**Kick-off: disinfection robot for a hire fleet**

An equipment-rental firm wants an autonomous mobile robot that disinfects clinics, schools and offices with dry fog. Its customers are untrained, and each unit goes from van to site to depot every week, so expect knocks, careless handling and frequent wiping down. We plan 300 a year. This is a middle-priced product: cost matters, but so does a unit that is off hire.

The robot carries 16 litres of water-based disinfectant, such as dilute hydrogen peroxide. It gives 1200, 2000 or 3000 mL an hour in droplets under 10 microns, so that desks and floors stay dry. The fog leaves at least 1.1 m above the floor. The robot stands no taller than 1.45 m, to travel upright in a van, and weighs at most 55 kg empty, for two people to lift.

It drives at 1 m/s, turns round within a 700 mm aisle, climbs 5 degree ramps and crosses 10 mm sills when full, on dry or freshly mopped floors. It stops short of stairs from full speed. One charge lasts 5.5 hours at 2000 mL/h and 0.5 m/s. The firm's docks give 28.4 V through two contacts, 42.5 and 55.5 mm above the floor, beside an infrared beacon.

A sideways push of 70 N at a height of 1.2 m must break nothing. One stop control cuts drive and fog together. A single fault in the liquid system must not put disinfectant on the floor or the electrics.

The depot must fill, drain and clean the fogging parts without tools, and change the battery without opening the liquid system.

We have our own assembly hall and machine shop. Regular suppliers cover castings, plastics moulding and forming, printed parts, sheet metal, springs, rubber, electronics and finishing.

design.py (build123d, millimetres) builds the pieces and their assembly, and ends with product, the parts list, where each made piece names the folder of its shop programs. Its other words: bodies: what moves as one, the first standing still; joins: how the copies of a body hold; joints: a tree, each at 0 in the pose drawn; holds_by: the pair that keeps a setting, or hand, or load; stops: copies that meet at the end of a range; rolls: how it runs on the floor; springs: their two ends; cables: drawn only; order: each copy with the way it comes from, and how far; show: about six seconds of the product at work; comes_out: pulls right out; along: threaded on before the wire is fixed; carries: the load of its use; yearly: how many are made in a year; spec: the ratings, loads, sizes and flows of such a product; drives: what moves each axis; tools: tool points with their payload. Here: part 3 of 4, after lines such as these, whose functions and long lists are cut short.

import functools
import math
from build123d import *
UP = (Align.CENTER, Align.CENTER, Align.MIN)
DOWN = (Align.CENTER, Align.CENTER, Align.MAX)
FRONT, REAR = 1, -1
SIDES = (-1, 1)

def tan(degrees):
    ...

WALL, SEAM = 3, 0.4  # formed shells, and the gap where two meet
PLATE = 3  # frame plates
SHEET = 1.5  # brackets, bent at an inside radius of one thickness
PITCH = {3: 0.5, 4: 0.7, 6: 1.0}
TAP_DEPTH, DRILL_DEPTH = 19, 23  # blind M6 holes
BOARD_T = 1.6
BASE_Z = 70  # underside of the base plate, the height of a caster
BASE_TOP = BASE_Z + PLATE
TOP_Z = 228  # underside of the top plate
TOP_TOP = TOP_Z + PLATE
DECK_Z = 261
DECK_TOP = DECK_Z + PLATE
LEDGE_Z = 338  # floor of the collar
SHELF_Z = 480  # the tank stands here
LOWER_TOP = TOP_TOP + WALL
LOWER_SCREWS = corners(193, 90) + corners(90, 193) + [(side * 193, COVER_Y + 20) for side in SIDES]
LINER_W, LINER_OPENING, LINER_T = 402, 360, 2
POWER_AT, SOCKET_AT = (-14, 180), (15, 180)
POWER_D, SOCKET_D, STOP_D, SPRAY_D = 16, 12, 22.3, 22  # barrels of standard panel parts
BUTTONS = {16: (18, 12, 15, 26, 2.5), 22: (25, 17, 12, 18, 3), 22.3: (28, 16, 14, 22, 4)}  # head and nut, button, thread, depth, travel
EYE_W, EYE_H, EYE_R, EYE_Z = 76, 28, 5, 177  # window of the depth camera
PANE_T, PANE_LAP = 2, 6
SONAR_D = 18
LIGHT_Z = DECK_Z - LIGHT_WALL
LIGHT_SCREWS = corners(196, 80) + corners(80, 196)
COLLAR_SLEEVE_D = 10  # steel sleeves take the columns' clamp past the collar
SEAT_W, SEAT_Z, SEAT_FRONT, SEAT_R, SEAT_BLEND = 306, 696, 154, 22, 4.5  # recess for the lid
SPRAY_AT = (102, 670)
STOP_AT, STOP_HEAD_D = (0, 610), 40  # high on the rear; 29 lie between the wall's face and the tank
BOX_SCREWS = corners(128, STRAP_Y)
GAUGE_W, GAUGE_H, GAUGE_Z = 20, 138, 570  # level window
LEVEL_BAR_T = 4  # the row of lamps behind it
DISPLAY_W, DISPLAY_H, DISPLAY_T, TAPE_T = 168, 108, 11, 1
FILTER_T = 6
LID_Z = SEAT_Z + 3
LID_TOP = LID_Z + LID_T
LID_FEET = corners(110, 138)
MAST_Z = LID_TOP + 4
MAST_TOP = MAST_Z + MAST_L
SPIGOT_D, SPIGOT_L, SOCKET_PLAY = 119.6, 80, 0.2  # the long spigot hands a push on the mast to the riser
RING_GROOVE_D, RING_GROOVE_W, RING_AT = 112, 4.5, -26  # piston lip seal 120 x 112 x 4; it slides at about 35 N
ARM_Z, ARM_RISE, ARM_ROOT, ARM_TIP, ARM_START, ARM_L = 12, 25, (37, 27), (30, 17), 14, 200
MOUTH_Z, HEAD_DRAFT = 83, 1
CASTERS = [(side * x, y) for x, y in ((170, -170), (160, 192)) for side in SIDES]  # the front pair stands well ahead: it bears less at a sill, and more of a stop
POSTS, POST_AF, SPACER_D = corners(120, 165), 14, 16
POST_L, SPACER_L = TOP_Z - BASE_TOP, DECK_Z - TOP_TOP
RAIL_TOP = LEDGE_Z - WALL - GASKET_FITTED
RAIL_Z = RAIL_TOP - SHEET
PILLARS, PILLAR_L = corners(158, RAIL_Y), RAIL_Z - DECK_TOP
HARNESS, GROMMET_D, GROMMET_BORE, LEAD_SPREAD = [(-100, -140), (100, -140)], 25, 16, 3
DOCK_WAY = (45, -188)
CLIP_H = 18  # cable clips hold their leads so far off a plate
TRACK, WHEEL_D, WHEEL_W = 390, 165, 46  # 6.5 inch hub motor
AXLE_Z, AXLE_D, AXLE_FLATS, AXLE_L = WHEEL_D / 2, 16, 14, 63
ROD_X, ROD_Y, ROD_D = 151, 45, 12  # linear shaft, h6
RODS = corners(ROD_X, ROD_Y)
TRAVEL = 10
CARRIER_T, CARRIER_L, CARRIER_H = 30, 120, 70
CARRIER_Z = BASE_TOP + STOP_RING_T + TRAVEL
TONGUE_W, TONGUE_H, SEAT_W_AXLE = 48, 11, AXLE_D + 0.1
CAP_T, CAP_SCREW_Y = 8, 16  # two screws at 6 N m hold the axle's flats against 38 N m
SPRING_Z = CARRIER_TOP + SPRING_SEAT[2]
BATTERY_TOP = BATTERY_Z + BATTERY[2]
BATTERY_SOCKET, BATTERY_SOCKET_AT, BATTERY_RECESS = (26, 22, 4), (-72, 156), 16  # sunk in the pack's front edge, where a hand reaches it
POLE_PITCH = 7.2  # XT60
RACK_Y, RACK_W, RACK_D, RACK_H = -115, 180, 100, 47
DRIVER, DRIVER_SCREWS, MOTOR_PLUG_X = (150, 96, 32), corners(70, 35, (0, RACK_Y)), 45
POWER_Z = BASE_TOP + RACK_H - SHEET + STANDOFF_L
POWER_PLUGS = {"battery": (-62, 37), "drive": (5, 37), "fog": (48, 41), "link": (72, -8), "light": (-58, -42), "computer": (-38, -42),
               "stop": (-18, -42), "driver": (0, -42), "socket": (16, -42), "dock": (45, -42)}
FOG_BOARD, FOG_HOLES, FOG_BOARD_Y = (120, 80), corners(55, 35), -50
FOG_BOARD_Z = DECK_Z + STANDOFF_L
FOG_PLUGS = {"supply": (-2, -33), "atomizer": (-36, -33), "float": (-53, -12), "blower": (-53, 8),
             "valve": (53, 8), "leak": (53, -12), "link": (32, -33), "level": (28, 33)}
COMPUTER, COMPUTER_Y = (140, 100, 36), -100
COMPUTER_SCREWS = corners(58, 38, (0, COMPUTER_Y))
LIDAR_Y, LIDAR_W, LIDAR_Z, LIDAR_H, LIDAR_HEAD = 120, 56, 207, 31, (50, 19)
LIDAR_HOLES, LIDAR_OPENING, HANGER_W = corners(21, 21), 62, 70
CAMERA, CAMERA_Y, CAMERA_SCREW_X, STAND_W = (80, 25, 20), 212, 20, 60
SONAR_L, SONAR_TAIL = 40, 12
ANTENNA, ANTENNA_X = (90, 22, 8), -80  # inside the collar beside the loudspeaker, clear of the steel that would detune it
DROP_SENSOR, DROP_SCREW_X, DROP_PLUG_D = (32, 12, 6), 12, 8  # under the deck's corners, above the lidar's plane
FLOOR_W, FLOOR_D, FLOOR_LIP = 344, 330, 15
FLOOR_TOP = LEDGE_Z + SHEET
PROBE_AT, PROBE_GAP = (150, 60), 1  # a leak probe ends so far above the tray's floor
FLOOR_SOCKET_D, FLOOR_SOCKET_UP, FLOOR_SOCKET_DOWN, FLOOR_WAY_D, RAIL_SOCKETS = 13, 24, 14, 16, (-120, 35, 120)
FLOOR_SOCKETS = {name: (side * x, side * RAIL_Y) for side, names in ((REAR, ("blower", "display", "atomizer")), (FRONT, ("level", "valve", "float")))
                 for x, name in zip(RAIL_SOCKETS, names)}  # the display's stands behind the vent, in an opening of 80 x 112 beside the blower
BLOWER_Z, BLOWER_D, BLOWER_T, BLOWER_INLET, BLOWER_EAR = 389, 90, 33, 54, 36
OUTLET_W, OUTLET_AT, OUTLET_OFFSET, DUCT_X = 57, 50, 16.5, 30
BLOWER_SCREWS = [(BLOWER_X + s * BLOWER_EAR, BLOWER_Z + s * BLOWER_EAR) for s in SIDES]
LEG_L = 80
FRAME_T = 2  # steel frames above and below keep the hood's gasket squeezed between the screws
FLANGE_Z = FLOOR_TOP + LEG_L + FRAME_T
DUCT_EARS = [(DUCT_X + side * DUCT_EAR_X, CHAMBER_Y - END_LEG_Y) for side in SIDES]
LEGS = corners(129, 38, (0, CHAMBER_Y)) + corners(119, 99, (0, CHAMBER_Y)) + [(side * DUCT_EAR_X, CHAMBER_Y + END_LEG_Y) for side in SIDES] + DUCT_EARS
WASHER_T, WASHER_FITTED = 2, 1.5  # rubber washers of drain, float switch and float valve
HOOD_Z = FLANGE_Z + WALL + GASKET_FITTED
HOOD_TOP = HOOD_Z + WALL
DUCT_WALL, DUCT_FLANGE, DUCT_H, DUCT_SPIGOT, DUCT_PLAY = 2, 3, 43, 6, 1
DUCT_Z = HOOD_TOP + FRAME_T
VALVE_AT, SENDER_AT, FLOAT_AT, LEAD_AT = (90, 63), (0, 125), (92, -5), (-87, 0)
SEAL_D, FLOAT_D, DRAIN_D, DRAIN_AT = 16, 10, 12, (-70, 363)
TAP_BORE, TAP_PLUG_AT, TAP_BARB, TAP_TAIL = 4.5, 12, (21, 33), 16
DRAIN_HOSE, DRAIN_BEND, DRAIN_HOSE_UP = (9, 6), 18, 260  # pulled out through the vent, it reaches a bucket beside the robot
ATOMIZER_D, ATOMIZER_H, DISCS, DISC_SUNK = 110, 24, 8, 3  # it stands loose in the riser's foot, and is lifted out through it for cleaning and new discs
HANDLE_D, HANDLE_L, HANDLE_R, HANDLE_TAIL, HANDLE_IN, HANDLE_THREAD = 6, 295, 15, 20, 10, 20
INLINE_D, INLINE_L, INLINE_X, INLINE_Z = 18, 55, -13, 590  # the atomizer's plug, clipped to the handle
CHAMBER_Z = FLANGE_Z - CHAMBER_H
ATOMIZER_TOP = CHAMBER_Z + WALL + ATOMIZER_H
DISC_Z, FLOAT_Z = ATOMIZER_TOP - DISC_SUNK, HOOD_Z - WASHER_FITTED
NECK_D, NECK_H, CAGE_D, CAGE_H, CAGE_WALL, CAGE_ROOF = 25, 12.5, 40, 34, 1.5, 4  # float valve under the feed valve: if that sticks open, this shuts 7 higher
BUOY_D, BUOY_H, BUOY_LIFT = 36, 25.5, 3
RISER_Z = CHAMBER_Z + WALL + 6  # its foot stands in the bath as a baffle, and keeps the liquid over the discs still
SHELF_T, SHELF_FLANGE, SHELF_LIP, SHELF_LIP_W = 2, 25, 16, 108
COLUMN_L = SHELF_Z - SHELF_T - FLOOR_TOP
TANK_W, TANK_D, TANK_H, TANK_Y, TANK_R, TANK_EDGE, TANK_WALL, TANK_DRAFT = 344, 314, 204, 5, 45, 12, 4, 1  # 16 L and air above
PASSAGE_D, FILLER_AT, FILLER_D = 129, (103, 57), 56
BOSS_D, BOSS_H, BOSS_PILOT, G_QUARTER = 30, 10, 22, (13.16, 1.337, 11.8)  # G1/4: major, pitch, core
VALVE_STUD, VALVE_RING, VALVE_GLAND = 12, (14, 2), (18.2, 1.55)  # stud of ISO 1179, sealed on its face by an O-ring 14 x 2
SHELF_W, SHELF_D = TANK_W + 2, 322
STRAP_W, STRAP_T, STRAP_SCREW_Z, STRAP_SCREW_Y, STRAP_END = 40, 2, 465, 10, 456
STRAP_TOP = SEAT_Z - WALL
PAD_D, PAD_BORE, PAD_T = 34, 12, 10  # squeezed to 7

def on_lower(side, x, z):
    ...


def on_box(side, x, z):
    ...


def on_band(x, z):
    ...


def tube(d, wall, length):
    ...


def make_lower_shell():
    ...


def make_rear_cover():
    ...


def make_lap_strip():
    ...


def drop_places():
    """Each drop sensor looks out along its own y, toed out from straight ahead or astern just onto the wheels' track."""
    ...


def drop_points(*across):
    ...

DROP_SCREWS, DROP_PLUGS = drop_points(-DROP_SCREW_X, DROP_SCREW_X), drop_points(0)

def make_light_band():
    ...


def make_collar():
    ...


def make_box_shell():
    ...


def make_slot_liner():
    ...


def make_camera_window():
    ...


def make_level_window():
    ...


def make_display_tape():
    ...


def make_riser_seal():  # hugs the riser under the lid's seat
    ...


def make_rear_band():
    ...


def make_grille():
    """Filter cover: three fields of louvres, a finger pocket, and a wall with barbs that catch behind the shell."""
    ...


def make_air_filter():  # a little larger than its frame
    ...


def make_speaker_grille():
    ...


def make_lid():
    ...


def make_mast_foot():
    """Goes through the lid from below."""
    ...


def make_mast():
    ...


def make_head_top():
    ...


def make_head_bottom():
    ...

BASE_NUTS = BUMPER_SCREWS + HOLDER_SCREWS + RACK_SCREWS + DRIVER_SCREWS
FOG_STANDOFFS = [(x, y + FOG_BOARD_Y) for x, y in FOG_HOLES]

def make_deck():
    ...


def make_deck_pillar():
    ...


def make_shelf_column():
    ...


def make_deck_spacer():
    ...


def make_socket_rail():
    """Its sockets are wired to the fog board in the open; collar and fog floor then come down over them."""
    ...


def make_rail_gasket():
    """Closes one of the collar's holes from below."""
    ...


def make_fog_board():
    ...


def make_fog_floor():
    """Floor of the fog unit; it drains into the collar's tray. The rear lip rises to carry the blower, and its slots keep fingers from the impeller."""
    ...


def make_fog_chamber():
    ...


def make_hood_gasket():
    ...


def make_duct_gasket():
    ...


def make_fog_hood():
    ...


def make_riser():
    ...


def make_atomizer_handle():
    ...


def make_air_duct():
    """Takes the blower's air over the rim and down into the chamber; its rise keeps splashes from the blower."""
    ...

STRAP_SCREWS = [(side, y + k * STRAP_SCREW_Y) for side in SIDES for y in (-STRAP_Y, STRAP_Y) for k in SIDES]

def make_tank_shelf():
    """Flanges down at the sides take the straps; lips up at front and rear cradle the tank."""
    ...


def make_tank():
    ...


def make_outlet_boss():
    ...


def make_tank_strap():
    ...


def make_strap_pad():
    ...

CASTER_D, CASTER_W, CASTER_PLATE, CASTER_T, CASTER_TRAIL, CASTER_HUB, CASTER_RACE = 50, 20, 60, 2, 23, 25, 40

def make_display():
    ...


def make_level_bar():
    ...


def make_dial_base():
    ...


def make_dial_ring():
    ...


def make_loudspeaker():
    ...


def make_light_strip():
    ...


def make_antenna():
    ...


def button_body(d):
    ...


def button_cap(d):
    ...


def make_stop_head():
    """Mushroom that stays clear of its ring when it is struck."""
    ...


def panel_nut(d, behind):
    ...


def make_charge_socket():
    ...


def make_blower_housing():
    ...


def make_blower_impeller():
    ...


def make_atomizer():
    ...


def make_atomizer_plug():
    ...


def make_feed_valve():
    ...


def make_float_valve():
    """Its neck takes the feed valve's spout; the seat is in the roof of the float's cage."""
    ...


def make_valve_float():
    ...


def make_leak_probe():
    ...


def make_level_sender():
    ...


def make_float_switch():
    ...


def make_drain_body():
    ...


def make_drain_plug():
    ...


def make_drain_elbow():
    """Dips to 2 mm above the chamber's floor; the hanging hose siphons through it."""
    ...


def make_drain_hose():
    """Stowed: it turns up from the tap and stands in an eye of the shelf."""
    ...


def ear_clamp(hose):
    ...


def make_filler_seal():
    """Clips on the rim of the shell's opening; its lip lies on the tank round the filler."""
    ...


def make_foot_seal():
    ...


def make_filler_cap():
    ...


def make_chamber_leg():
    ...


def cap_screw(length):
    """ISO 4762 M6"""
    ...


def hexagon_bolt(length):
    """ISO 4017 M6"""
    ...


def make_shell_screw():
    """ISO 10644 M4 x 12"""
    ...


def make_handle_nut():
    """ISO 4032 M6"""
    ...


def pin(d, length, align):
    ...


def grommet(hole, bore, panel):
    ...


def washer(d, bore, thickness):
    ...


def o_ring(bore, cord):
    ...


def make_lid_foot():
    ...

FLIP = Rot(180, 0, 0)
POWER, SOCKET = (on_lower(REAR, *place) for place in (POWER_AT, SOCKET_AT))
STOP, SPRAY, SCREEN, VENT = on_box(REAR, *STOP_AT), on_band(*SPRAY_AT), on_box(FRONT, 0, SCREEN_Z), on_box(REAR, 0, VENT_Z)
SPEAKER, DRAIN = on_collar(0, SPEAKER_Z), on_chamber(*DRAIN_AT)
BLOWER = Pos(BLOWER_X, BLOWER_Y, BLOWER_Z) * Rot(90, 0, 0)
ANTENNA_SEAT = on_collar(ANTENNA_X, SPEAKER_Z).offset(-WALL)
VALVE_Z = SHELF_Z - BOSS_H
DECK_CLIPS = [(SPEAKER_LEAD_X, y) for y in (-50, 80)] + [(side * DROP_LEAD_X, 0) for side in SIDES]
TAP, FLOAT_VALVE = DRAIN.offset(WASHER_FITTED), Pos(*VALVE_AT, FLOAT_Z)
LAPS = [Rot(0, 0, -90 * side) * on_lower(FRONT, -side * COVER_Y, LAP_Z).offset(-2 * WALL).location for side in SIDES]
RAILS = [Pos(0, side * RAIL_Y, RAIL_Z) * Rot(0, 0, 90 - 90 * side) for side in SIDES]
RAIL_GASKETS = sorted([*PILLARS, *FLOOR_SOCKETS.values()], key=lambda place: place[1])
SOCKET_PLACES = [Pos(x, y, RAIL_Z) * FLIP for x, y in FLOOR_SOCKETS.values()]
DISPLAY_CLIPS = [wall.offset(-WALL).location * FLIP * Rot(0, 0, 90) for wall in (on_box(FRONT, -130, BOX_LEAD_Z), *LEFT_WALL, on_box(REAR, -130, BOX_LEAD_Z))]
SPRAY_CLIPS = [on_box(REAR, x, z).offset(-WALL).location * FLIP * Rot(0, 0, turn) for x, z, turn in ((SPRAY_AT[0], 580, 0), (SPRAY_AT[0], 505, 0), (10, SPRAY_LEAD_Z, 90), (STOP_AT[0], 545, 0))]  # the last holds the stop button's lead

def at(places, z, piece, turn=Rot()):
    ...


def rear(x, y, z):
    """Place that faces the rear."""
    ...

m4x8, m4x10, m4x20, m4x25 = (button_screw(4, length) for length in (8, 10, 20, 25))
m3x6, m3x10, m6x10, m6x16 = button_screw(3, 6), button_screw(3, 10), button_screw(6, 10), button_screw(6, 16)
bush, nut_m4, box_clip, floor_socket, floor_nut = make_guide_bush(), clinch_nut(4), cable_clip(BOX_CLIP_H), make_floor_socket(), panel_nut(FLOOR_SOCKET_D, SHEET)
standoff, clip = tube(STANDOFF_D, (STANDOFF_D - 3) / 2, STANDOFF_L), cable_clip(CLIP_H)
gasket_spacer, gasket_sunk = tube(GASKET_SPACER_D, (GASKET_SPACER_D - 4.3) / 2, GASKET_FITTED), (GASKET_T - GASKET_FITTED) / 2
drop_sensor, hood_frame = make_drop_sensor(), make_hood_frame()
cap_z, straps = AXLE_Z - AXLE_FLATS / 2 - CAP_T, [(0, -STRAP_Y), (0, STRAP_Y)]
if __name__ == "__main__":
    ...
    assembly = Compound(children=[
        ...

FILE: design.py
        *at([(x, y + LIDAR_Y) for x, y in LIDAR_HOLES], LIDAR_Z - SHEET, m3x6, FLIP),  # Lidar screw
        Pos() * make_lower_shell(),  # Lower shell-1
        on_lower(FRONT, 0, EYE_Z).offset(-WALL - PANE_T).location * make_camera_window(),  # Camera window-1
        Pos() * make_rear_cover(),  # Rear cover-1
        *[place * make_lap_strip() for place in LAPS],  # Lap strip
        STOP.location * button_body(STOP_D),  # Stop switch-1
        STOP.location * make_stop_head(),  # Stop button-1
        STOP.location * panel_nut(STOP_D, WALL),  # Stop nut-1
        POWER.location * button_body(POWER_D),  # Power switch-1
        POWER.location * button_cap(POWER_D),  # Power button-1
        POWER.location * panel_nut(POWER_D, WALL),  # Power nut-1
        SOCKET.location * make_charge_socket(),  # Charge socket-1
        SOCKET.location * panel_nut(SOCKET_D, WALL),  # Socket nut-1
        Pos(0, 0, LOWER_TOP) * make_slot_liner(),  # Slot liner-1
        *at(LOWER_SCREWS, LOWER_TOP + LINER_T, make_shell_screw()),  # Shell screw
        *at(POSTS, TOP_TOP, make_deck_spacer()),  # Deck spacer
        Pos(0, 0, DECK_Z) * make_deck(),  # Deck-1
        *at(LIGHT_SCREWS, DECK_TOP, nut_m4),  # Deck nut
        *at(DECK_CLIPS, DECK_TOP, clip),  # Deck clip
        *at(POSTS, DECK_TOP, cap_screw(50)),  # Deck screw
        *[copy for places, z in (([DOCK_WAY], BASE_TOP), (HARNESS, TOP_TOP), (HARNESS, DECK_TOP)) for copy in at(places, z, grommet(GROMMET_D, GROMMET_BORE, PLATE))],  # Plate grommet
        Pos() * make_light_band(),  # Light band-1
        *at(LIGHT_SCREWS, LIGHT_Z, m4x8, FLIP),  # Light band screw
        *[place * drop_sensor for place in drop_places()],  # Drop sensor
        *at(DROP_SCREWS, DECK_TOP, m3x10),  # Drop sensor screw
        Pos(0, 0, DECK_TOP) * make_light_strip(),  # LED strip-1
        ANTENNA_SEAT.location * FLIP * make_antenna(),  # Antenna-1
        *at(FOG_STANDOFFS, DECK_Z, standoff),  # Deck standoff
        Pos(0, FOG_BOARD_Y, FOG_BOARD_Z) * make_fog_board(),  # Fog board-1
        *at(FOG_STANDOFFS, FOG_BOARD_Z + BOARD_T, m3x6),  # Fog board screw
        *at(PILLARS, DECK_TOP, make_deck_pillar()),  # Deck pillar
        *at(PILLARS, DECK_Z, hexagon_bolt(16), FLIP),  # Pillar bolt
        *[place * make_socket_rail() for place in RAILS],  # Socket rail
        *[place * floor_socket for place in SOCKET_PLACES],  # Floor socket
        *[place * floor_nut for place in SOCKET_PLACES],  # Floor nut
        *at(RAIL_GASKETS, RAIL_TOP, make_rail_gasket()),  # Rail gasket
        Pos() * make_collar(),  # Collar-1
        *at(PILLARS, RAIL_TOP, washer(COLLAR_SLEEVE_D, 6.4, LEDGE_Z - RAIL_TOP)),  # Collar sleeve
        SPEAKER.location * make_speaker_grille(),  # Speaker grille-1
        SPEAKER.offset(-1).location * make_loudspeaker(),  # Loudspeaker-1
        *at(PILLARS, FLOOR_TOP + 13, pin(6, 35, DOWN)),  # Column stud
        Pos(0, 0, LEDGE_Z) * make_fog_floor(),  # Fog floor-1
        Pos(*PROBE_AT, LEDGE_Z) * make_leak_probe(),  # Leak probe-1
        Pos(*PROBE_AT, LEDGE_Z) * FLIP * panel_nut(FLOAT_D, SHEET),  # Probe nut-1

        *at(LEGS, LEDGE_Z, pin(4, 10, UP)),  # Leg stud
        *at(LEGS, FLOOR_TOP, make_chamber_leg()),  # Chamber leg
        BLOWER * make_blower_housing(),  # Blower housing-1
        BLOWER * make_blower_impeller(),  # Blower impeller-1
        *[rear(x, -FLOOR_D / 2, z) * m4x10 for x, z in BLOWER_SCREWS],  # Blower screw
        *at(PILLARS, FLOOR_TOP, make_shelf_column()),  # Shelf column
        Pos() * make_fog_chamber(),  # Fog chamber-1
        *[Pos(0, 0, z) * hood_frame for z in (FLANGE_Z - FRAME_T, HOOD_TOP)],  # Hood frame
        Pos(0, 0, CHAMBER_Z + WALL) * make_atomizer(),  # Atomizer-1
        Pos(0, 0, ATOMIZER_TOP - HANDLE_IN) * make_atomizer_handle(),  # Atomizer handle-1
        Pos(0, 0, ATOMIZER_TOP) * make_handle_nut(),  # Handle nut-1
        Pos(0, 0, INLINE_Z) * make_atomizer_plug(),  # Atomizer plug-1
        DRAIN.offset((WASHER_FITTED - WASHER_T) / 2).location * tube(20, (20 - DRAIN_D) / 2, WASHER_T),  # Drain seal-1
        TAP.location * make_drain_body(),  # Drain body-1
        TAP.location * make_drain_plug(),  # Drain plug-1
        DRAIN.location * panel_nut(DRAIN_D, WALL),  # Drain nut-1
        TAP.location * make_drain_elbow(),  # Drain elbow-1
        TAP.location * make_drain_hose(),  # Drain hose-1
        TAP.offset(TAP_BARB[0] + 2).location * ear_clamp(DRAIN_HOSE[0]),  # Drain clamp-1
        Pos(0, 0, FLANGE_Z + WALL - gasket_sunk) * make_hood_gasket(),  # Hood gasket-1
        *at(LEGS, FLANGE_Z + WALL, gasket_spacer),  # Hood spacer
        Pos(0, 0, HOOD_Z) * make_fog_hood(),  # Fog hood-1
        Pos(0, 0, RISER_Z) * make_riser(),  # Riser-1
        FLOAT_VALVE * make_float_valve(),  # Float valve-1
        FLOAT_VALVE * Pos(0, 0, CAGE_WALL - CAGE_H) * make_valve_float(),  # Valve float-1
        FLOAT_VALVE * Pos(0, 0, (WASHER_FITTED - WASHER_T) / 2) * washer(34, NECK_D, WASHER_T),  # Neck seal-1
        Pos(*VALVE_AT, HOOD_Z) * FLIP * panel_nut(NECK_D, WALL),  # Neck nut-1
        FLOAT_VALVE * Pos(0, 0, NECK_H) * grommet(SEAL_D, 8, WALL),  # Valve seal-1
        Pos(*LEAD_AT, HOOD_TOP) * grommet(SEAL_D, 4.5, WALL),  # Lead seal-1
        Pos(*FLOAT_AT, FLOAT_Z) * make_float_switch(),  # Float switch-1
        Pos(*FLOAT_AT, FLOAT_Z + (WASHER_FITTED - WASHER_T) / 2) * tube(18, (18 - FLOAT_D) / 2, WASHER_T),  # Float seal-1
        Pos(*FLOAT_AT, HOOD_Z) * FLIP * panel_nut(FLOAT_D, WALL),  # Float nut-1
        Pos(DUCT_X, 0, HOOD_TOP - gasket_sunk) * make_duct_gasket(),  # Duct gasket-1
        Pos(DUCT_X, 0, DUCT_Z) * make_air_duct(),  # Air duct-1
        *at(DUCT_EARS, DUCT_Z + DUCT_FLANGE, m4x25),  # Duct screw
        *at([leg for leg in LEGS if leg not in DUCT_EARS], HOOD_TOP + FRAME_T, m4x20),  # Hood screw
        Pos(0, 0, SHELF_Z - SHELF_T) * make_tank_shelf(),  # Tank shelf-1
        *[Pos(side * (SHELF_W / 2 - SHELF_T), y, STRAP_SCREW_Z) * Rot(0, -side * 90, 0) * nut_m4 for side, y in STRAP_SCREWS],  # Shelf nut
        *at(PILLARS, SHELF_Z, m6x16),  # Shelf screw
        Pos(0, 0, SHELF_Z + TANK_H / 2) * make_tank(),  # Tank-1
        *at([VALVE_AT, SENDER_AT], SHELF_Z, make_outlet_boss()),  # Outlet boss
        Pos(*VALVE_AT, VALVE_Z) * make_feed_valve(),  # Feed valve-1
        Pos(*SENDER_AT, VALVE_Z) * make_level_sender(),  # Level sender-1
        *at([VALVE_AT, SENDER_AT], VALVE_Z + VALVE_GLAND[1] / 2, o_ring(*VALVE_RING)),  # Valve ring
        Pos(*FILLER_AT, SHELF_Z + TANK_H) * make_filler_cap(),  # Filler cap-1
        *at(straps, STRAP_END, make_tank_strap()),  # Tank strap
        *at(BOX_SCREWS, (SHELF_Z + TANK_H + STRAP_TOP - STRAP_T + PAD_T) / 2, make_strap_pad()),  # Strap pad
        *at(BOX_SCREWS, STRAP_TOP - STRAP_T, nut_m4, FLIP),  # Strap nut
        *[Pos(side * (SHELF_W / 2 + STRAP_T), y, STRAP_SCREW_Z) * Rot(0, side * 90, 0) * m4x8 for side, y in STRAP_SCREWS],  # Strap screw
        Pos() * make_box_shell(),  # Box shell-1
        *at(BOX_SCREWS, SEAT_Z, m4x10),  # Box screw
        Pos(*FILLER_AT, SEAT_Z) * make_filler_seal(),  # Filler seal-1
        Pos(0, 0, SEAT_Z - WALL) * make_riser_seal(),  # Riser seal-1
        *[place * box_clip for place in DISPLAY_CLIPS + SPRAY_CLIPS],  # Box clip
        on_box(FRONT, 0, GAUGE_Z).offset(-WALL - PANE_T).location * make_level_window(),  # Level window-1
        on_box(FRONT, 0, GAUGE_Z).offset(-WALL - PANE_T - LEVEL_BAR_T).location * make_level_bar(),  # Level bar-1
        SCREEN.offset(-WALL - TAPE_T).location * make_display_tape(),  # Display tape-1
        SCREEN.offset(-WALL - TAPE_T - DISPLAY_T).location * make_display(),  # Display-1
        SCREEN.location * make_dial_base(),  # Dial base-1
        SCREEN.location * make_dial_ring(),  # Dial ring-1
        on_band(0, SPRAY_AT[1]).offset(-WALL).location * make_rear_band(),  # Rear band-1
        SPRAY.location * button_body(SPRAY_D),  # Spray switch-1
        SPRAY.location * button_cap(SPRAY_D),  # Spray button-1
        SPRAY.location * panel_nut(SPRAY_D, 2 * WALL),  # Spray nut-1
        VENT.location * make_grille(),  # Grille-1
        VENT.offset(-FILTER_T - 3).location * make_air_filter(),  # Air filter-1
        Pos(0, 0, LID_Z) * make_lid(),  # Lid-1
        *at(LID_FEET, LID_Z, make_lid_foot()),  # Lid foot
        Pos(0, 0, LID_TOP) * make_mast_foot(),  # Mast foot-1
        Pos(0, 0, LID_TOP + RING_AT) * make_foot_seal(),  # Foot seal-1
        Pos(0, 0, MAST_Z) * make_mast(),  # Mast-1
        Pos(0, 0, MAST_TOP) * make_head_bottom(),  # Head bottom-1
        Pos(0, 0, MAST_TOP) * make_head_top(),  # Head top-1
    ])


def made(name, material, finish, **more):
    return {name: {"folder": name.lower().replace(" ", "_"), "material": material, "finish": finish, **more}}


def bought(name, sold_as, material, finish, grams, **more):
    return {name: {"bought": sold_as, "material": material, "finish": finish, "grams": grams, **more}}


def standard(sold_as, *names, **more):
    return {name: {"bought": sold_as, **more} for name in names}


def locked(size, *names, **more):
    return standard(f"{size} with nylon locking patch", *names, **more)


def tapped(d, places, start, end):
    return [{"male": False, "d": d, "pitch": PITCH[d], "from": [x, y, start], "to": [x, y, end]} for x, y in places]


def thread(male, d, start, end, pitch=1):
    return [{"male": male, "d": d, "pitch": pitch, "from": [0, 0, start], "to": [0, 0, end]}]


def both_ends(length):
    return tapped(6, [(0, 0)], 0, TAP_DEPTH) + tapped(6, [(0, 0)], length, length - TAP_DEPTH)


def push_button(name, sold_as, d, behind, ring, cap, material="stainless steel 304", grams=3):
    return (bought(f"{name} switch", sold_as, "stainless steel 304", ring, d, threads=thread(True, d, 0, -BUTTONS[d][2]))
            | bought(f"{name} button", sold_as, material, cap, grams)
            | bought(f"{name} nut", sold_as, "nickel brass", "nickel", round(d / 8), threads=thread(False, d, -behind, -behind - 3)))


def copies(name, count, first=1):
    return [f"{name}-{k}" for k in range(first, first + count)]


def paired(name, count, other, how, first=1):
    return [[copy, other, how] for copy in copies(name, count, first)]


def put(names, way=None, travel=30):
    step = {"put": [names] if isinstance(names, str) else names}
    return step | ({"from": list(way), "travel": travel} if way else {})


def group(name, steps, way, travel):
    return [{"group": name, "steps": steps}, put(f"@{name}", way, travel)]


def button_steps(name, plane):
    return [put([f"{name} switch-1", f"{name} button-1"], plane.z_dir, 40), put(f"{name} nut-1", -plane.z_dir, 35)]


def drive_steps(k):
    """A hub motor is clamped in its carrier. The rods go in with it, so that the bushes space them while they are screwed down."""
    mine = lambda name, first=0: [f"{name}-{first + k}", f"{name}-{first + k + 2}"]
    return [*group(f"drive {k}", [
        put(f"Wheel carrier-{k}"), put(mine("Upper bush"), ABOVE, 40), put(mine("Lower bush"), BELOW, 40),
        put([f"{name}-{k}" for name in ("Hub stator", "Hub rotor", "Hub magnets", "Hub cover", "Tyre")] + mine("Hub bearing"), BELOW, 160),
        put(f"Axle cap-{k}", BELOW), put(mine("Axle screw"), BELOW), put(mine("Guide rod"), ABOVE, 100), put(mine("Lower stop ring"), BELOW)], ABOVE, 240),
        put(mine("Base screw", len(POSTS)), BELOW)]


def rail_steps(k):
    mine = lambda name, count: copies(name, count, 1 + count * (k - 1))
    return group(f"rail {k}", [put(f"Socket rail-{k}"), put(mine("Floor socket", 3), BELOW), put(mine("Floor nut", 3), ABOVE), put(mine("Rail gasket", 5), ABOVE)], ABOVE, 40)


def cable(d, finish, *way, start="chassis"):
    """A lead along straight runs, rounded at each corner; its first point lies on the body named."""
    way = [Vector(p) for p in way]
    runs = [b - a for a, b in zip(way, way[1:])]
    through = [(way[0], runs[0])]
    for k, (into, out) in enumerate(zip(runs, runs[1:])):
        reach = min(4 * d, into.length / (1.05 if k == 0 else 2.05), out.length / (1.05 if k == len(runs) - 2 else 2.05))
        through += [(way[k + 1] - into.normalized() * reach, into), (way[k + 1] + out.normalized() * reach, out)]
    through = [point for k, point in enumerate(through) if k == 0 or (point[0] - through[k - 1][0]).length > d]
    through = [point for point in through if (point[0] - way[-1]).length > d] + [(way[-1], runs[-1])]
    return {"d": d, "finish": finish, "through": [[start if k == 0 else "chassis", list(p), list(run.normalized())] for k, (p, run) in enumerate(through)]}


def power_plug(name, z=POWER_Z + BOARD_T):
    x, y = POWER_PLUGS[name]
    return Vector(x, y + RACK_Y, z)


def fog_plug(name, z=FOG_BOARD_Z + BOARD_T):
    x, y = FOG_PLUGS[name]
    return (x, y + FOG_BOARD_Y, z)


def harness(side, dx, dy, *levels):
    """Points up through one quarter of the left or right row of grommets."""
    x, y = HARNESS[side > 0]
    return [(x + dx * LEAD_SPREAD, y + dy * LEAD_SPREAD, z) for z in levels]


def behind(plane, depth):
    return plane.offset(-depth).origin


def battery_lead(dx, dy, dz, *rest):
    """Points from the pack's socket up to a level run over its holder, and on."""
    (x, y), top = BATTERY_SOCKET_AT, BATTERY_TOP - BATTERY_RECESS + BATTERY_SOCKET[2]
    return [(x + dx, y + dy, top), (x + dx, y + dy, PORT_Z + dz), (x + dx, 0, PORT_Z + dz), *rest]


def service_loop(start, x, z, back):
    """Points from a part in the rear cover round a loop that lets the cover be drawn off."""
    return [start, (start.X, LOOP_Y, start.Z), (x, LOOP_Y, start.Z), (x, LOOP_Y, z), (back, LOOP_Y, z)]


def pigtail(name, z, *way, socket=None):
    """Points from a plug of the fog board, round a slack way at that level, to its socket in a rail."""
    end = FLOOR_SOCKETS[socket or name]
    return [fog_plug(name), fog_plug(name, z), *[(x, y, z) for x, y in way], (*end, z), (*end, RAIL_Z - FLOOR_SOCKET_DOWN)]


def from_socket(name, z):
    return [(*FLOOR_SOCKETS[name], RAIL_Z + FLOOR_SOCKET_UP), (*FLOOR_SOCKETS[name], z)]


def from_drop(k, side):
    """Points up from one of the two sockets of a drop sensor."""
    x, y = drop_points(side * 2)[k]
    return [(x, y, LIGHT_Z + 8), (x, y, DECK_TOP + CLIP_H)]


ABOVE, BELOW, LEFT, RIGHT, AHEAD, ASTERN = (0, 0, 1), (0, 0, -1), (-1, 0, 0), (1, 0, 0), (0, 1, 0), (0, -1, 0)
WHITE, BLACK, FRAME_PAINT, STAINLESS = "#f1f1ee plastic", "black plastic", "black paint", "stainless steel"
HUB = "hub motor 6.5 inch, brushless, 24 V 150 W, 4 N m, 12 N m peak, Hall sensors and 4096-count encoder, solid tyre"
CASTER = "swivel castor, top plate 60 x 60, 50 x 20 rubber, 40 kg"
LIDAR = "360 degree scanning lidar, its head turned by a brushless motor, 25 m, 5 V 2 W, USB"
BLOWER_UNIT = "blower fan 90 x 33 with brushless motor, moisture-proof, 24 V 10 W, 40 m3/h"
DIAL = "knob-on-display rotary dial 46 mm, passive, with detents, read by the touch glass"
DRAIN_TAP = "bulkhead drain tap M12, PP, with dip elbow and barb for 6 mm hose"
FLOAT_VALVE_UNIT = "upright float valve M25, PP and FKM, 4 mm seat, shuts against 0.05 bar"
PROBE = "conductive leak probe M10, PP, two stainless electrodes, 5 V"
SONAR_UNIT = "ultrasonic distance sensor M18 x 40, 1.5 m, 5 V"
FLOOR_SOCKET = "round panel socket M13, IP68, keyed, 2 to 12 poles, 13 A on two"
FLOAT = "two-level float switch M10, PP, reed contacts 50 V 0.5 A"
SOCKET_UNIT = "panel charging socket M12, 2 poles, 30 V 7 A"
G_STUD = thread(True, G_QUARTER[0], 0, VALVE_STUD, G_QUARTER[1])
SIDE_NAMES = ("left", "right")
PORT_Z = TOP_Z - CLIP_H
COMPUTER_FRONT, COMPUTER_REAR, COMPUTER_SIDE = COMPUTER_Y + COMPUTER[1] / 2, COMPUTER_Y - COMPUTER[1] / 2, COMPUTER[0] / 2
DRIVER_PLUG_Y, DRIVER_PLUG_Z = RACK_Y + DRIVER[1] / 2 + 6, BASE_TOP + CLIP_H
LOOP_Y, POLES = -198, ((-POLE_PITCH / 2, "red rubber"), (POLE_PITCH / 2, "black rubber"))  # XT60: plus at the rear
ANTENNA_END = behind(ANTENNA_SEAT, ANTENNA[2] / 2) - (ANTENNA[0] / 2, 0, 0)
MOUTH_AT = (MOUTH_Z - 8 - ARM_Z) / tan(ARM_RISE) / math.sqrt(2)

product = {
    "name": "Dry-fog disinfection robot",
    "yearly": 300,
    "pieces": {
        **made("Bumper", "ABS", WHITE), **made("Lower shell", "ABS", WHITE), **made("Collar", "ABS", WHITE), **made("Box shell", "ABS", WHITE),
        **made("Rear cover", "ABS", WHITE), **made("Lap strip", "ABS", WHITE),
        **made("Light band", "PC", "#3558f0 plastic"), **made("Slot liner", "ABS", BLACK), **made("Rear band", "ABS", "#84848c plastic"),
        **made("Camera window", "acrylic", BLACK), **made("Level window", "acrylic", "#1c2230 plastic"), **made("Lid", "acrylic", "#232323 plastic"),
        **made("Grille", "PA12", WHITE), **made("Air filter", "foam", "#3c3c40 foam"), **made("Speaker grille", "PA12", "#b4b4ba plastic"),
        **made("Display tape", "foam", "black foam"), **made("Dock block", "PA12", BLACK), **made("Dock contact", "brass C260", "nickel"),
        **made("Mast foot", "PVC", WHITE), **made("Mast", "PVC", WHITE), **made("Head bottom", "ABS", WHITE), **made("Head top", "ABS", WHITE),
        **made("Base plate", "mild steel S235", FRAME_PAINT), **made("Top plate", "mild steel S235", FRAME_PAINT), **made("Deck", "mild steel S235", FRAME_PAINT),
        **made("Battery hatch", "mild steel S235", FRAME_PAINT), **made("Battery pad", "foam", "black foam"), **made("Battery runner", "ABS", BLACK),
        **made("Frame post", "free-cutting steel 11SMnPb30", "zinc steel", threads=both_ends(POST_L)),
        **made("Deck pillar", "free-cutting steel 11SMnPb30", "zinc steel", threads=both_ends(PILLAR_L)),
        **made("Deck spacer", "free-cutting steel 11SMnPb30", FRAME_PAINT),
        **made("Guide rod", "hardened shaft steel", "ground steel", threads=both_ends(POST_L)),
        **made("Wheel carrier", "aluminium 6061-T6", "aluminium", threads=tapped(6, [(0, side * CAP_SCREW_Y) for side in SIDES], -TONGUE_H, TAP_DEPTH - TONGUE_H)),
        **made("Axle cap", "structural steel S355", "zinc steel"),
        **made("Wheel spring", "spring steel", "blackened steel"), **made("Stop sleeve", "aluminium 6061-T6", "aluminium"),
        **made("Battery holder", "steel DC01", "zinc steel"), **made("Board rack", "steel DC01", "zinc steel"),
        **made("Lidar hanger", "steel DC01", "zinc steel"), **made("Camera stand", "steel DC01", "zinc steel"),
        **made("Socket rail", "stainless steel 304", STAINLESS), **made("Rail gasket", "foam", "#b0452c foam"),
        **made("Power board", "FR4", "green plastic"), **made("Fog board", "FR4", "green plastic"),
        **made("Fog floor", "stainless steel 304", STAINLESS), **made("Tank shelf", "stainless steel 304", STAINLESS), **made("Tank strap", "stainless steel 304", STAINLESS),
        **made("Hood frame", "stainless steel 304", STAINLESS), **made("Atomizer handle", "stainless steel 316", STAINLESS, threads=thread(True, HANDLE_D, 0, HANDLE_THREAD)),
        **made("Shelf column", "stainless steel 303", STAINLESS, threads=both_ends(COLUMN_L)), **made("Strap pad", "foam", "black foam"),
        **made("Fog chamber", "PP", "#d8dcd8 plastic"), **made("Fog hood", "PP", "#d8dcd8 plastic"), **made("Riser", "PP", "#d8dcd8 plastic"),
        **made("Hood gasket", "foam", "#b0452c foam"), **made("Duct gasket", "foam", "#b0452c foam"), **made("Riser seal", "foam", "#b0452c foam"),  # closed-cell silicone foam
        **made("Air duct", "PA12", "#8a8c90 plastic"),
        **made("Tank", "HDPE", "#cfe0e6 plastic"), **made("Outlet boss", "HDPE", "#cfe0e6 plastic", threads=thread(False, G_QUARTER[0], VALVE_GLAND[1] - BOSS_H, TANK_WALL, G_QUARTER[1])),
        **bought("Hub stator", HUB, "steel", "steel", 1250), **bought("Hub rotor", HUB, "aluminium", "aluminium", 720),
        **bought("Hub magnets", HUB, "neodymium", "nickel", 150), **bought("Hub cover", HUB, "aluminium", "aluminium", 170),
        **bought("Hub bearing", HUB, "steel", "steel", 30), **bought("Tyre", HUB, "rubber", "black rubber", 420),
        **bought("Caster plate", CASTER, "zinc steel", "zinc steel", 86), **bought("Caster fork", CASTER, "zinc steel", "zinc steel", 93),
        **bought("Caster wheel", CASTER, "rubber", "grey", 33),
        **standard("linear ball bush 12 x 21 x 30, standard, 410 N", "Upper bush", "Lower bush", material="bearing steel", finish="ground steel", grams=32),
        **bought("Lower stop ring", "rubber washer 11 x 28 x 4", "rubber NBR", "black rubber", 2.4), **bought("Upper stop ring", "rubber washer 11 x 19 x 4", "rubber NBR", "black rubber", 0.8),
        **bought("Battery", "LiFePO4 battery pack 25.6 V 30 Ah 768 Wh, 50 A peak, with 60 A fuse, thermistor, and protection board with charge gauge on CAN and an on-off input", "ABS", "#2456a8 plastic", 6400),
        **bought("Motor driver", "dual hub motor servo driver 24 V, 2 x 15 A, 30 A peak, CAN, stop input, shorts the motors to brake them when that opens or its supply drops", "aluminium", "black anodised aluminium", 430),
        **bought("Computer", "fanless navigation computer with inertial sensor, Wi-Fi, CAN, 24 V inputs and amplifier, 12 V 12 W", "aluminium", "grey paint", 620,
                 threads=tapped(4, [(x, y - COMPUTER_Y) for x, y in COMPUTER_SCREWS], COMPUTER[2], COMPUTER[2] - 10)),
        **bought("Lidar base", LIDAR, "ABS", BLACK, 130, threads=tapped(3, LIDAR_HOLES, 0, 8)), **bought("Lidar head", LIDAR, "ABS", BLACK, 50),
        **bought("Depth camera", "3D depth camera, USB, 5 V 2 W", "aluminium", "dark grey paint", 60, threads=tapped(3, [(side * CAMERA_SCREW_X, 0) for side in SIDES], 0, 8)),
        **bought("Drop sensor", "time-of-flight drop sensor, 2 m, 100 Hz, angled window, CAN in and out, 5 V", "ABS", BLACK, 4, threads=tapped(3, [(side * DROP_SCREW_X, 0) for side in SIDES], 0, -DROP_SENSOR[2])),
        **bought("Sonar", SONAR_UNIT, "PBT-GF30", "dark grey plastic", 15, threads=thread(True, SONAR_D, -SONAR_TAIL, SONAR_L - SONAR_TAIL)),
        **bought("Sonar nut", SONAR_UNIT, "PA6", BLACK, 0.5, threads=thread(False, SONAR_D, 0, -3)),
        **bought("Beacon eye", "infrared docking receiver 5 V", "PC", "#1a1416 plastic", 8),
        **bought("Display", "7 inch IPS touch display 1024 x 600 with knob-reading touch controller and a port for lamps, 5 V 3 W", "glass", "#0c0f0e plastic", 290),
        **bought("Level bar", "LED bar of 16 addressable lamps, potted in a PC case, 5 V 1 W", "PC", "#5a80ff plastic", 14),
        **bought("Dial base", DIAL, "PC", "#b8b8b8 plastic", 8), **bought("Dial ring", DIAL, "PC", WHITE, 14),
        **bought("Loudspeaker", "round loudspeaker 36 mm, 5.5 deep, 8 ohm, 0.5 W", "steel", BLACK, 9),
        **bought("LED strip", "side-emitting LED strip, blue, 4 x 10, 1.5 m, constant current, 20 to 30 V, 5 W", "silicone", "#5a80ff plastic", 70),
        **bought("Antenna", "adhesive Wi-Fi antenna", "ABS", BLACK, 18),
        **push_button("Stop", "emergency stop button for a 22.5 mm hole, short body 22 mm deep, red mushroom head 40 mm, latching, IP65, 3 A, with two break contacts", STOP_D, WALL,
                      "#e8b400 paint", "#c01420 plastic", "PA6", 12),
        **push_button("Power", "panel push button 16 mm, latching, flush, 3 A, black", POWER_D, WALL, "black paint", "black paint"),
        **push_button("Spray", "panel push button 22 mm, short body, momentary, flush, IP65, 5 A, grey", SPRAY_D, 2 * WALL, "#66666c paint", "#66666c paint"),
        **bought("Charge socket", SOCKET_UNIT, "PA6", BLACK, 6, threads=thread(True, SOCKET_D, 0, -16)),
        **bought("Socket nut", SOCKET_UNIT, "nickel brass", "nickel", 2, threads=thread(False, SOCKET_D, -WALL, -WALL - 3)),
        **bought("Blower housing", BLOWER_UNIT, "PBT-GF30", BLACK, 140, threads=tapped(4, [(side * BLOWER_EAR, side * BLOWER_EAR) for side in SIDES], BLOWER_T, BLOWER_T - 10)),
        **bought("Blower impeller", BLOWER_UNIT, "PBT-GF30", "dark grey plastic", 45),
        **bought("Atomizer", "submersible ultrasonic atomizer, 8 discs of 20 mm, 1.7 MHz, potted driver, 24 V 120 W at 3000 mL/h", "stainless steel 316", STAINLESS, 950,
                 threads=tapped(HANDLE_D, [(0, 0)], ATOMIZER_H, ATOMIZER_H - HANDLE_IN - 3)),
        **bought("Atomizer plug", "rewirable in-line plug and socket, IP68, keyed, 2 poles, 15 A, with a clip for 6 mm", "PVC", BLACK, 18),
        **bought("Float valve", FLOAT_VALVE_UNIT, "PP", WHITE, 11, threads=thread(True, NECK_D, 0, NECK_H, 1.5)), **bought("Valve float", FLOAT_VALVE_UNIT, "PP", WHITE, 15),
        **bought("Neck nut", FLOAT_VALVE_UNIT, "PP", WHITE, 0.6, threads=thread(False, NECK_D, -WALL, -WALL - 3, 1.5)),
        **bought("Neck seal", "rubber washer 25 x 34 x 2", "rubber FKM", "black rubber", 1.5),
        **bought("Leak probe", PROBE, "PP", WHITE, 4, threads=thread(True, FLOAT_D, 0, 12)),
        **bought("Probe nut", PROBE, "PP", WHITE, 0.3, threads=thread(False, FLOAT_D, -SHEET, -SHEET - 3)),
        **bought("Feed valve", "solenoid valve G1/4, PP and FKM, 4 mm seat, inlet strainer, closed at rest, direct acting, 24 V 4 W", "PP", "#e4e0d0 plastic", 110, threads=G_STUD),
        **bought("Level sender", "pressure level sender G1/4, PVDF and ceramic, 0 to 25 mbar, 5 V", "PP", "#e4e0d0 plastic", 35, threads=G_STUD),
        **bought("Float switch", FLOAT, "PP", WHITE, 14, threads=thread(True, FLOAT_D, 0, 12)),
        **bought("Float nut", FLOAT, "PP", WHITE, 1, threads=thread(False, FLOAT_D, -WALL, -WALL - 3)),
        **bought("Drain body", DRAIN_TAP, "PP", WHITE, 7, threads=thread(True, DRAIN_D, 0, -10)), **bought("Drain plug", DRAIN_TAP, "PP", "blue plastic", 3),
        **bought("Drain nut", DRAIN_TAP, "PP", WHITE, 1, threads=thread(False, DRAIN_D, -WALL, -WALL - 3)), **bought("Drain elbow", DRAIN_TAP, "PP", WHITE, 1.5),
        **bought("Drain hose", "silicone hose 6 x 9", "silicone", "#dfe3e0 plastic", 12, tube=DRAIN_HOSE[0]),
        **bought("Drain clamp", "ear clamp 9.5", "stainless steel 304", STAINLESS, 1),
        **bought("Filler seal", "clip-on edge seal with a lip, as a ring for an 86 mm hole, panels of 2 to 5 mm", "rubber EPDM", "black rubber", 10, flexible=True),
        **bought("Foot seal", "pneumatic piston lip seal 120 x 112 x 4, low friction", "rubber FKM", "black rubber", 6.5, flexible=True),
        **bought("Drain seal", "rubber washer 12 x 20 x 2", "rubber FKM", "black rubber", 0.7), **bought("Float seal", "rubber washer 10 x 18 x 2", "rubber FKM", "black rubber", 0.6),
        **bought("Filler cap", "push-in filler cap with a membrane vent, for a 56 mm hole", "rubber EPDM", "blue rubber", 26),
        **bought("Chamber leg", "hexagon standoff M4 x 80, female-female, stainless", "stainless steel 303", STAINLESS, 24, threads=tapped(4, [(0, 0)], 0, 12) + tapped(4, [(0, 0)], LEG_L, LEG_L - 12)),
        **bought("Plate grommet", "rubber grommet for a 25 mm hole, 25 x 16, 3 mm panel", "rubber", "black rubber", 3.4, flexible=True),
        **bought("Floor socket", FLOOR_SOCKET, "PA6", BLACK, 6, threads=thread(True, FLOOR_SOCKET_D, 0, -FLOOR_SOCKET_UP)),
        **bought("Floor nut", FLOOR_SOCKET, "PA6", BLACK, 0.4, threads=thread(False, FLOOR_SOCKET_D, -SHEET, -SHEET - 3)),
        **standard("membrane grommet for a 16 mm hole, seals on 5 to 9 mm", "Valve seal", "Lead seal", material="rubber EPDM", finish="black rubber", grams=2, flexible=True),
        **standard("self-adhesive cable standoff, 18 mm high, for leads to 6 mm", "Base clip", "Top clip", "Deck clip", material="PA6", finish=WHITE, grams=0.9),
        **bought("Box clip", "self-adhesive cable clip for leads to 6 mm", "PA6", WHITE, 0.7),
        **bought("Hood spacer", "round spacer M4 x 2, bore 4.3, outside 7", "stainless steel 316", STAINLESS, 0.4),
        **bought("Collar sleeve", "round spacer M6 x 5, bore 6.4, outside 10", "stainless steel 303", STAINLESS, 1.8),
        **standard("ISO7089 M12", "Spring seat"), **standard("ORING 14x2", "Valve ring", material="rubber FKM"), **standard("FOOT 10x3", "Lid foot"),
        **standard("CLINCH M6", "Caster nut"), **standard("CLINCH M4", "Base nut", "Hatch nut", "Shell nut", "Hanger nut", "Deck nut"),
        **standard("CLINCH M4", "Shelf nut", "Strap nut", finish=STAINLESS), **standard("STUD M4x10", "Leg stud", finish=STAINLESS),  # the hardened grade for stainless sheet
        **standard("STANDOFF M3x10", "Rack standoff", "Deck standoff"), **locked("ROD M6x35", "Column stud", finish=STAINLESS),
        **locked("ISO7380 M3x6", "Power board screw", "Fog board screw", "Camera screw", "Lidar screw"), **locked("ISO7380 M3x10", "Drop sensor screw"),
        **locked("ISO7380 M4x8", "Bracket screw", "Hanger screw", "Light band screw", finish="blackened steel"), **locked("ISO7380 M4x8", "Strap screw", finish=STAINLESS),
        **locked("ISO7380 M4x10", "Bumper screw", "Driver screw", "Hatch screw", "Computer screw", finish="blackened steel"),
        **locked("ISO7380 M4x10", "Blower screw", "Box screw", finish=STAINLESS), **standard("ISO4032 M6", "Handle nut", material="stainless steel 316", finish=STAINLESS),
        **bought("Shell screw", "hexagon bolt M4 x 12 with captive washer, ISO 10644, with nylon locking patch", "steel", "blackened steel", 2.3,
                 threads=thread(True, 4, 0, -11.2, PITCH[4])),  # a spanner reaches them through the lidar's slot
        **locked("ISO7380 M4x20", "Hood screw", finish=STAINLESS), **locked("ISO7380 M4x25", "Duct screw", finish=STAINLESS),
        **locked("ISO7380 M6x10", "Caster screw"), **locked("ISO7380 M6x16", "Base screw", finish="blackened steel"), **locked("ISO7380 M6x16", "Shelf screw", finish=STAINLESS),
        **locked("ISO7380 M6x20", "Rod screw", finish="blackened steel"),
        **locked("ISO4017 M6x16", "Pillar bolt", finish="blackened steel"),  # a spanner reaches them through the lidar's slot; collar, fog unit and box then lift as one, and bare the fog board
        **locked("ISO4762 M6x20", "Axle screw"), **locked("ISO4762 M6x50", "Deck screw"),
        **standard("TAPPING 3.5x13", "Dock screw", finish=STAINLESS),
    },
    "bodies": {
        "chassis": ["Base plate-1"],
        **{f"{side} carrier": [f"{name}-{k}" for name in ("Wheel carrier", "Hub stator", "Axle cap")]
           + [f"{name}-{n}" for name in ("Upper bush", "Lower bush", "Axle screw", "Spring seat", "Stop sleeve") for n in (k, k + 2)] for k, side in enumerate(SIDE_NAMES, 1)},
        **{f"{side} wheel": [f"{name}-{k}" for name in ("Hub rotor", "Hub magnets", "Hub cover", "Hub bearing", "Tyre")] + [f"Hub bearing-{k + 2}"] for k, side in enumerate(SIDE_NAMES, 1)},
        **{f"caster fork {k}": [f"Caster fork-{k}"] for k in range(1, 5)},
        **{f"caster wheel {k}": [f"Caster wheel-{k}"] for k in range(1, 5)},
        "lidar head": ["Lidar head-1"], "impeller": ["Blower impeller-1"], "dial": ["Dial ring-1"], "drain plug": ["Drain plug-1"], "float": ["Valve float-1"],
        "stop button": ["Stop button-1"], "power button": ["Power button-1"], "spray button": ["Spray button-1"],
        "lid": ["Lid-1", "Mast foot-1", "Foot seal-1", "Mast-1", "Head bottom-1", "Head top-1", *copies("Lid foot", 4)],
    },
    "joins": [
        *paired("Caster nut", 16, "Base plate-1", "press"), *paired("Rack standoff", 4, "Board rack-1", "press"), *paired("Deck standoff", 4, "Deck-1", "press"),
        *paired("Leg stud", len(LEGS), "Fog floor-1", "press"), *paired("Shelf nut", len(STRAP_SCREWS), "Tank shelf-1", "press"),
        *paired("Base nut", len(BASE_NUTS), "Base plate-1", "press"), *paired("Hatch nut", 2, "Base plate-1", "press"),
        *paired("Shell nut", len(LOWER_SCREWS), "Top plate-1", "press"), *paired("Hanger nut", 4, "Top plate-1", "press"), *paired("Deck nut", 8, "Deck-1", "press"),
        *paired("Base clip", 2, "Base plate-1", "glue"), *paired("Top clip", 4, "Top plate-1", "glue"), *paired("Deck clip", 4, "Deck-1", "glue"), *paired("Box clip", 8, "Box shell-1", "glue"),
        ["Battery pad-1", "Battery hatch-1", "glue"], *paired("Battery runner", 2, "Base plate-1", "glue"), *paired("Lap strip", 2, "Rear cover-1", "glue"),
        *paired("Rail gasket", 5, "Socket rail-1", "glue"), *paired("Rail gasket", 5, "Socket rail-2", "glue", 6),
        *paired("Strap nut", 2, "Tank strap-1", "press"), *paired("Strap nut", 2, "Tank strap-2", "press", 3),
        *[[f"{bush}-{k}", f"Wheel carrier-{2 - k % 2}", "glue"] for bush in ("Upper bush", "Lower bush") for k in range(1, 5)],  # retaining compound
        *[[f"{end} stop ring-{k}", f"Guide rod-{k}", "press"] for end in ("Lower", "Upper") for k in range(1, 5)],
        *[[f"Stop sleeve-{k}", f"Spring seat-{k}", "rests"] for k in range(1, 5)], *[[f"Spring seat-{k}", f"Wheel carrier-{2 - k % 2}", "rests"] for k in range(1, 5)],
        ["Plate grommet-1", "Base plate-1", "snap"], *paired("Plate grommet", 2, "Top plate-1", "snap", 2), *paired("Plate grommet", 2, "Deck-1", "snap", 4),
        ["Filler seal-1", "Box shell-1", "snap"], ["Valve seal-1", "Float valve-1", "snap"], ["Lead seal-1", "Fog hood-1", "snap"],
        *paired("Dock contact", 2, "Dock block-1", "glue"), ["Beacon eye-1", "Dock block-1", "glue"],  # potted
        ["Camera window-1", "Lower shell-1", "glue"], ["LED strip-1", "Deck-1", "glue"], ["Antenna-1", "Collar-1", "glue"],
        ["Speaker grille-1", "Collar-1", "glue"], ["Loudspeaker-1", "Speaker grille-1", "glue"],

        ["Riser-1", "Fog hood-1", "weld"], *paired("Outlet boss", 2, "Tank-1", "weld"),  # hot gas and spin welds
        ["Drain hose-1", "Drain body-1", "press"], ["Drain clamp-1", "Drain hose-1", "crimp"], ["Atomizer-1", "Fog chamber-1", "rests"], ["Atomizer plug-1", "Atomizer handle-1", "clamp"],
        ["Filler cap-1", "Tank-1", "snap"], ["Tank-1", "Tank shelf-1", "rests"],
        *paired("Strap pad", 2, "Tank strap-1", "glue"), *paired("Strap pad", 2, "Tank strap-2", "glue", 3),
        ["Level window-1", "Box shell-1", "glue"], ["Rear band-1", "Box shell-1", "glue"], ["Display tape-1", "Box shell-1", "glue"],
        ["Display-1", "Display tape-1", "glue"], ["Dial base-1", "Display-1", "glue"], ["Level bar-1", "Level window-1", "glue"], ["Riser seal-1", "Box shell-1", "glue"],
        ["Grille-1", "Box shell-1", "snap"], ["Air filter-1", "Grille-1", "press"],
        *paired("Lid foot", 4, "Lid-1", "glue"), ["Mast foot-1", "Lid-1", "glue"],
        ["Mast-1", "Mast foot-1", "glue"], ["Head bottom-1", "Mast-1", "glue"], ["Head top-1", "Head bottom-1", "weld"],
    ],
    "joints": [
        *[{"name": f"{side} suspension", "type": "slide", "on": "chassis", "moves": f"{side} carrier", "at": [s * ROD_X, 0, CARRIER_Z + CARRIER_H / 2], "axis": ABOVE, "range": [-TRAVEL, TRAVEL]}
          for s, side in zip(SIDES, SIDE_NAMES)],
        *[{"name": f"{side} wheel", "type": "hinge", "on": f"{side} carrier", "moves": f"{side} wheel", "at": [s * TRACK / 2, 0, AXLE_Z], "axis": LEFT} for s, side in zip(SIDES, SIDE_NAMES)],
        *[{"name": f"caster swivel {k}", "type": "hinge", "on": "chassis", "moves": f"caster fork {k}", "at": [x, y, BASE_Z], "axis": ABOVE} for k, (x, y) in enumerate(CASTERS, 1)],
        *[{"name": f"caster wheel {k}", "type": "hinge", "on": f"caster fork {k}", "moves": f"caster wheel {k}", "at": [x, y - CASTER_TRAIL, CASTER_D / 2], "axis": LEFT}
          for k, (x, y) in enumerate(CASTERS, 1)],
        {"name": "lidar", "type": "hinge", "on": "chassis", "moves": "lidar head", "at": [0, LIDAR_Y, LIDAR_Z + LIDAR_H], "axis": ABOVE},
        {"name": "blower", "type": "hinge", "on": "chassis", "moves": "impeller", "at": list(BLOWER.position), "axis": AHEAD},
        {"name": "dial", "type": "hinge", "on": "chassis", "moves": "dial", "at": list(SCREEN.origin), "axis": list(SCREEN.z_dir)},
        {"name": "drain", "type": "hinge", "on": "chassis", "moves": "drain plug", "at": list(TAP.offset(TAP_PLUG_AT).origin), "axis": list(DRAIN.y_dir), "range": [0, 90]},
        {"name": "float", "type": "slide", "on": "chassis", "moves": "float", "at": list(FLOAT_VALVE.position), "axis": ABOVE, "range": [0, BUOY_LIFT], "holds_by": "load"},
        *[{"name": name, "type": "slide", "on": "chassis", "moves": name, "at": list(plane.origin), "axis": list(-plane.z_dir), "range": [0, BUTTONS[d][4]]}
          for name, plane, d in (("stop button", STOP, STOP_D), ("power button", POWER, POWER_D), ("spray button", SPRAY, SPRAY_D))],
        {"name": "lid", "type": "slide", "on": "chassis", "moves": "lid", "at": [0, 0, LID_Z], "axis": ABOVE, "range": [0, SPIGOT_L],
         "comes_out": True, "holds_by": ["Foot seal-1", "Riser-1"]},  # it lifts off, with the mast, for filling and for the atomizer
    ],
    "stops": [{"joint": f"{side} suspension", "at": end, "between": between} for k, side in enumerate(SIDE_NAMES, 1)
              for end, between in ((-TRAVEL, [f"Wheel carrier-{k}", f"Lower stop ring-{k}"]), (TRAVEL, [f"Stop sleeve-{k}", f"Upper stop ring-{k}"]))],
    "springs": [{"copy": f"Wheel spring-{k}", "from": [f"{SIDE_NAMES[x > 0]} carrier", [x, y, SPRING_Z]], "to": ["chassis", [x, y, TOP_Z]]} for k, (x, y) in enumerate(RODS, 1)],
    "drives": [
        *[{"joint": f"{side} wheel", "by": [f"Hub stator-{k}", f"Hub rotor-{k}"], "rated": 4, "peak": 12, "speed": 695, "brake": False} for k, side in enumerate(SIDE_NAMES, 1)],  # 1 m/s
        {"joint": "lidar", "by": ["Lidar base-1", "Lidar head-1"], "rated": 0.005, "peak": 0.01, "speed": 3600, "brake": False},
        {"joint": "blower", "by": ["Blower housing-1", "Blower impeller-1"], "rated": 0.015, "peak": 0.03, "speed": 21000, "brake": False},
    ],
    "tools": [{"on": "Tank-1", "at": [0, TANK_Y, SHELF_Z + TANK_H / 2], "payload_kg": 16}],
    "rolls": {"along": AHEAD, "wheels": [[f"{side} wheel", f"Tyre-{k}"] for k, side in enumerate(SIDE_NAMES, 1)] + [[f"caster wheel {k}", f"Caster wheel-{k}"] for k in range(1, 5)]},
    "carries": [{"on": ["Tank-1"], "newtons": 160}],
    # Rails, all from the 25.6 V battery, behind its own 60 A fuse. The power button works the pack's on-off input, so that off is dead:
    #   drive, 25.6 V, 12.5 A rated and 37.5 A peak, 40 A fuse, by the 40 A relay K1, on leads of 6 mm2: motor driver, and from it phases,
    #     Hall and encoder leads in one cable to each hub motor
    #   fog, 25.6 V, 10 A fuse, by relay K2: fog board, and from it atomizer (5 A), blower, feed valve, float switch, level sender and leak probe;
    #     the board runs the atomizer for 40, 67 or 100% of the time, for 1200, 2000 or 3000 mL/h; a wet probe shuts the feed valve and ends the round
    #   control, 25.6 V, 3 A fuse: LED strip, relay coils and the 12 V 2 A converter for the computer
    #   5 V 2 A, from the computer's ports: lidar, camera, sonar, drop sensors, beacon eye, display and level bar; also its loudspeaker, antenna and spray button,
    #     and the links to the battery's gauge, the driver and both boards
    #   charging, 28.4 V 7 A, 10 A fuse: dock contacts or socket, each behind diodes, so they are dead until docked; the computer senses both
    # One contact of the stop button is in the coil line of K1 and K2, the other opens the driver's stop input: drive and fog are cut, the driver brakes,
    # and the computer stays on and is told. K2 holds itself, and its break contact empties the fog rail, so it stays open until the button is released
    # and Resume is touched on the display.
    # K2 then charges the driver through a resistor, a PTC fuse and a switch that opens when K1 follows, 0.3 s later. A charger in the socket
    # drops both relays. A driver that still answers after a stop shows a welded relay.
    # The frame is tied to the battery's minus at one screw of the power board.
    # Leads end in plugs. Display, spray and stop button share one of 10 poles, which goes into its socket through the vent once the box is on. The rear cover's leads
    # have loops, and are plugged with the cover standing 250 behind its place. Plugs on leads are not drawn
    "cables": [
        *[cable(5.5, colour, *battery_lead(dy, -5, 0, (BATTERY_SOCKET_AT[0] + dy, -35, 168 - dy), plug + (0, 0, 168 - dy), plug + (0, 0, POWER_Z + BOARD_T)))
          for dy, colour in POLES for plug in [power_plug("battery", 0) + Vector(0, dy, 0)]],
        cable(3, "grey rubber", *battery_lead(-5, 6, 8, (-95, -40, PORT_Z + 8), (-95, -100, PORT_Z + 8), (-COMPUTER_SIDE, -100, PORT_Z + 8))),
        cable(3, "black rubber", *battery_lead(-10, 6, 0, (-84, -62, PORT_Z), (-84, -92, POWER_AT[1]), (-52, -160, POWER_AT[1]),
                                               *service_loop(behind(POWER, BUTTONS[POWER_D][3]), -165, 204, -52)[::-1])),
        *[cable(5.5, colour, plug + (0, 0, POWER_Z + BOARD_T), plug + (0, 0, 168 - dy), (dy, -28 - dy, 168 - dy), (dy, -28 - dy, DRIVER_PLUG_Z), (dy, DRIVER_PLUG_Y, DRIVER_PLUG_Z))
          for dy, colour in POLES for plug in [power_plug("drive", 0) + Vector(0, dy, 0)]],
        *[cable(6, "grey rubber", (s * (TRACK / 2 - AXLE_L + 2), 0, AXLE_Z), (s * 112, 0, AXLE_Z), (s * 88, -4, 126), (s * MOTOR_PLUG_X, -8, DRIVER_PLUG_Z), (s * MOTOR_PLUG_X, DRIVER_PLUG_Y, DRIVER_PLUG_Z), start=f"{side} carrier")
          for s, side in zip(SIDES, SIDE_NAMES)],
        cable(3, "grey rubber", (22, DRIVER_PLUG_Y, DRIVER_PLUG_Z), (22, -22, DRIVER_PLUG_Z), (22, -22, PORT_Z), (22, COMPUTER_FRONT, PORT_Z)),
        cable(2.5, "black rubber", power_plug("stop"), power_plug("stop", 148), (POWER_PLUGS["stop"][0], -175, 148), (HARNESS[0][0], -175, 148), *harness(-1, 0, 0, 175, 300),
              (FLOOR_SOCKETS["display"][0], -130, 300), (*FLOOR_SOCKETS["display"], 300), (*FLOOR_SOCKETS["display"], RAIL_Z - FLOOR_SOCKET_DOWN)),
        cable(2.5, "black rubber", *from_socket("display", 430), (-20, -167, 480), (STOP_AT[0], -173, 530), (STOP_AT[0], -172.4, 560),
              behind(STOP, BUTTONS[STOP_D][3] - 3) - (0, 0, STOP_D / 2 - 1)),
        cable(3, "black rubber", power_plug("driver"), power_plug("driver", 145), (0, -184, 145), (0, -184, DRIVER_PLUG_Z), (0, 2 * RACK_Y - DRIVER_PLUG_Y, DRIVER_PLUG_Z)),
        cable(3, "grey rubber", power_plug("link"), power_plug("link", 155), (100, -95, 155), (100, -95, PORT_Z), (COMPUTER_SIDE, -95, PORT_Z)),
        cable(4, "red rubber", *service_loop(behind(SOCKET, 22), 155, 152, POWER_PLUGS["socket"][0]), power_plug("socket", 152), power_plug("socket")),
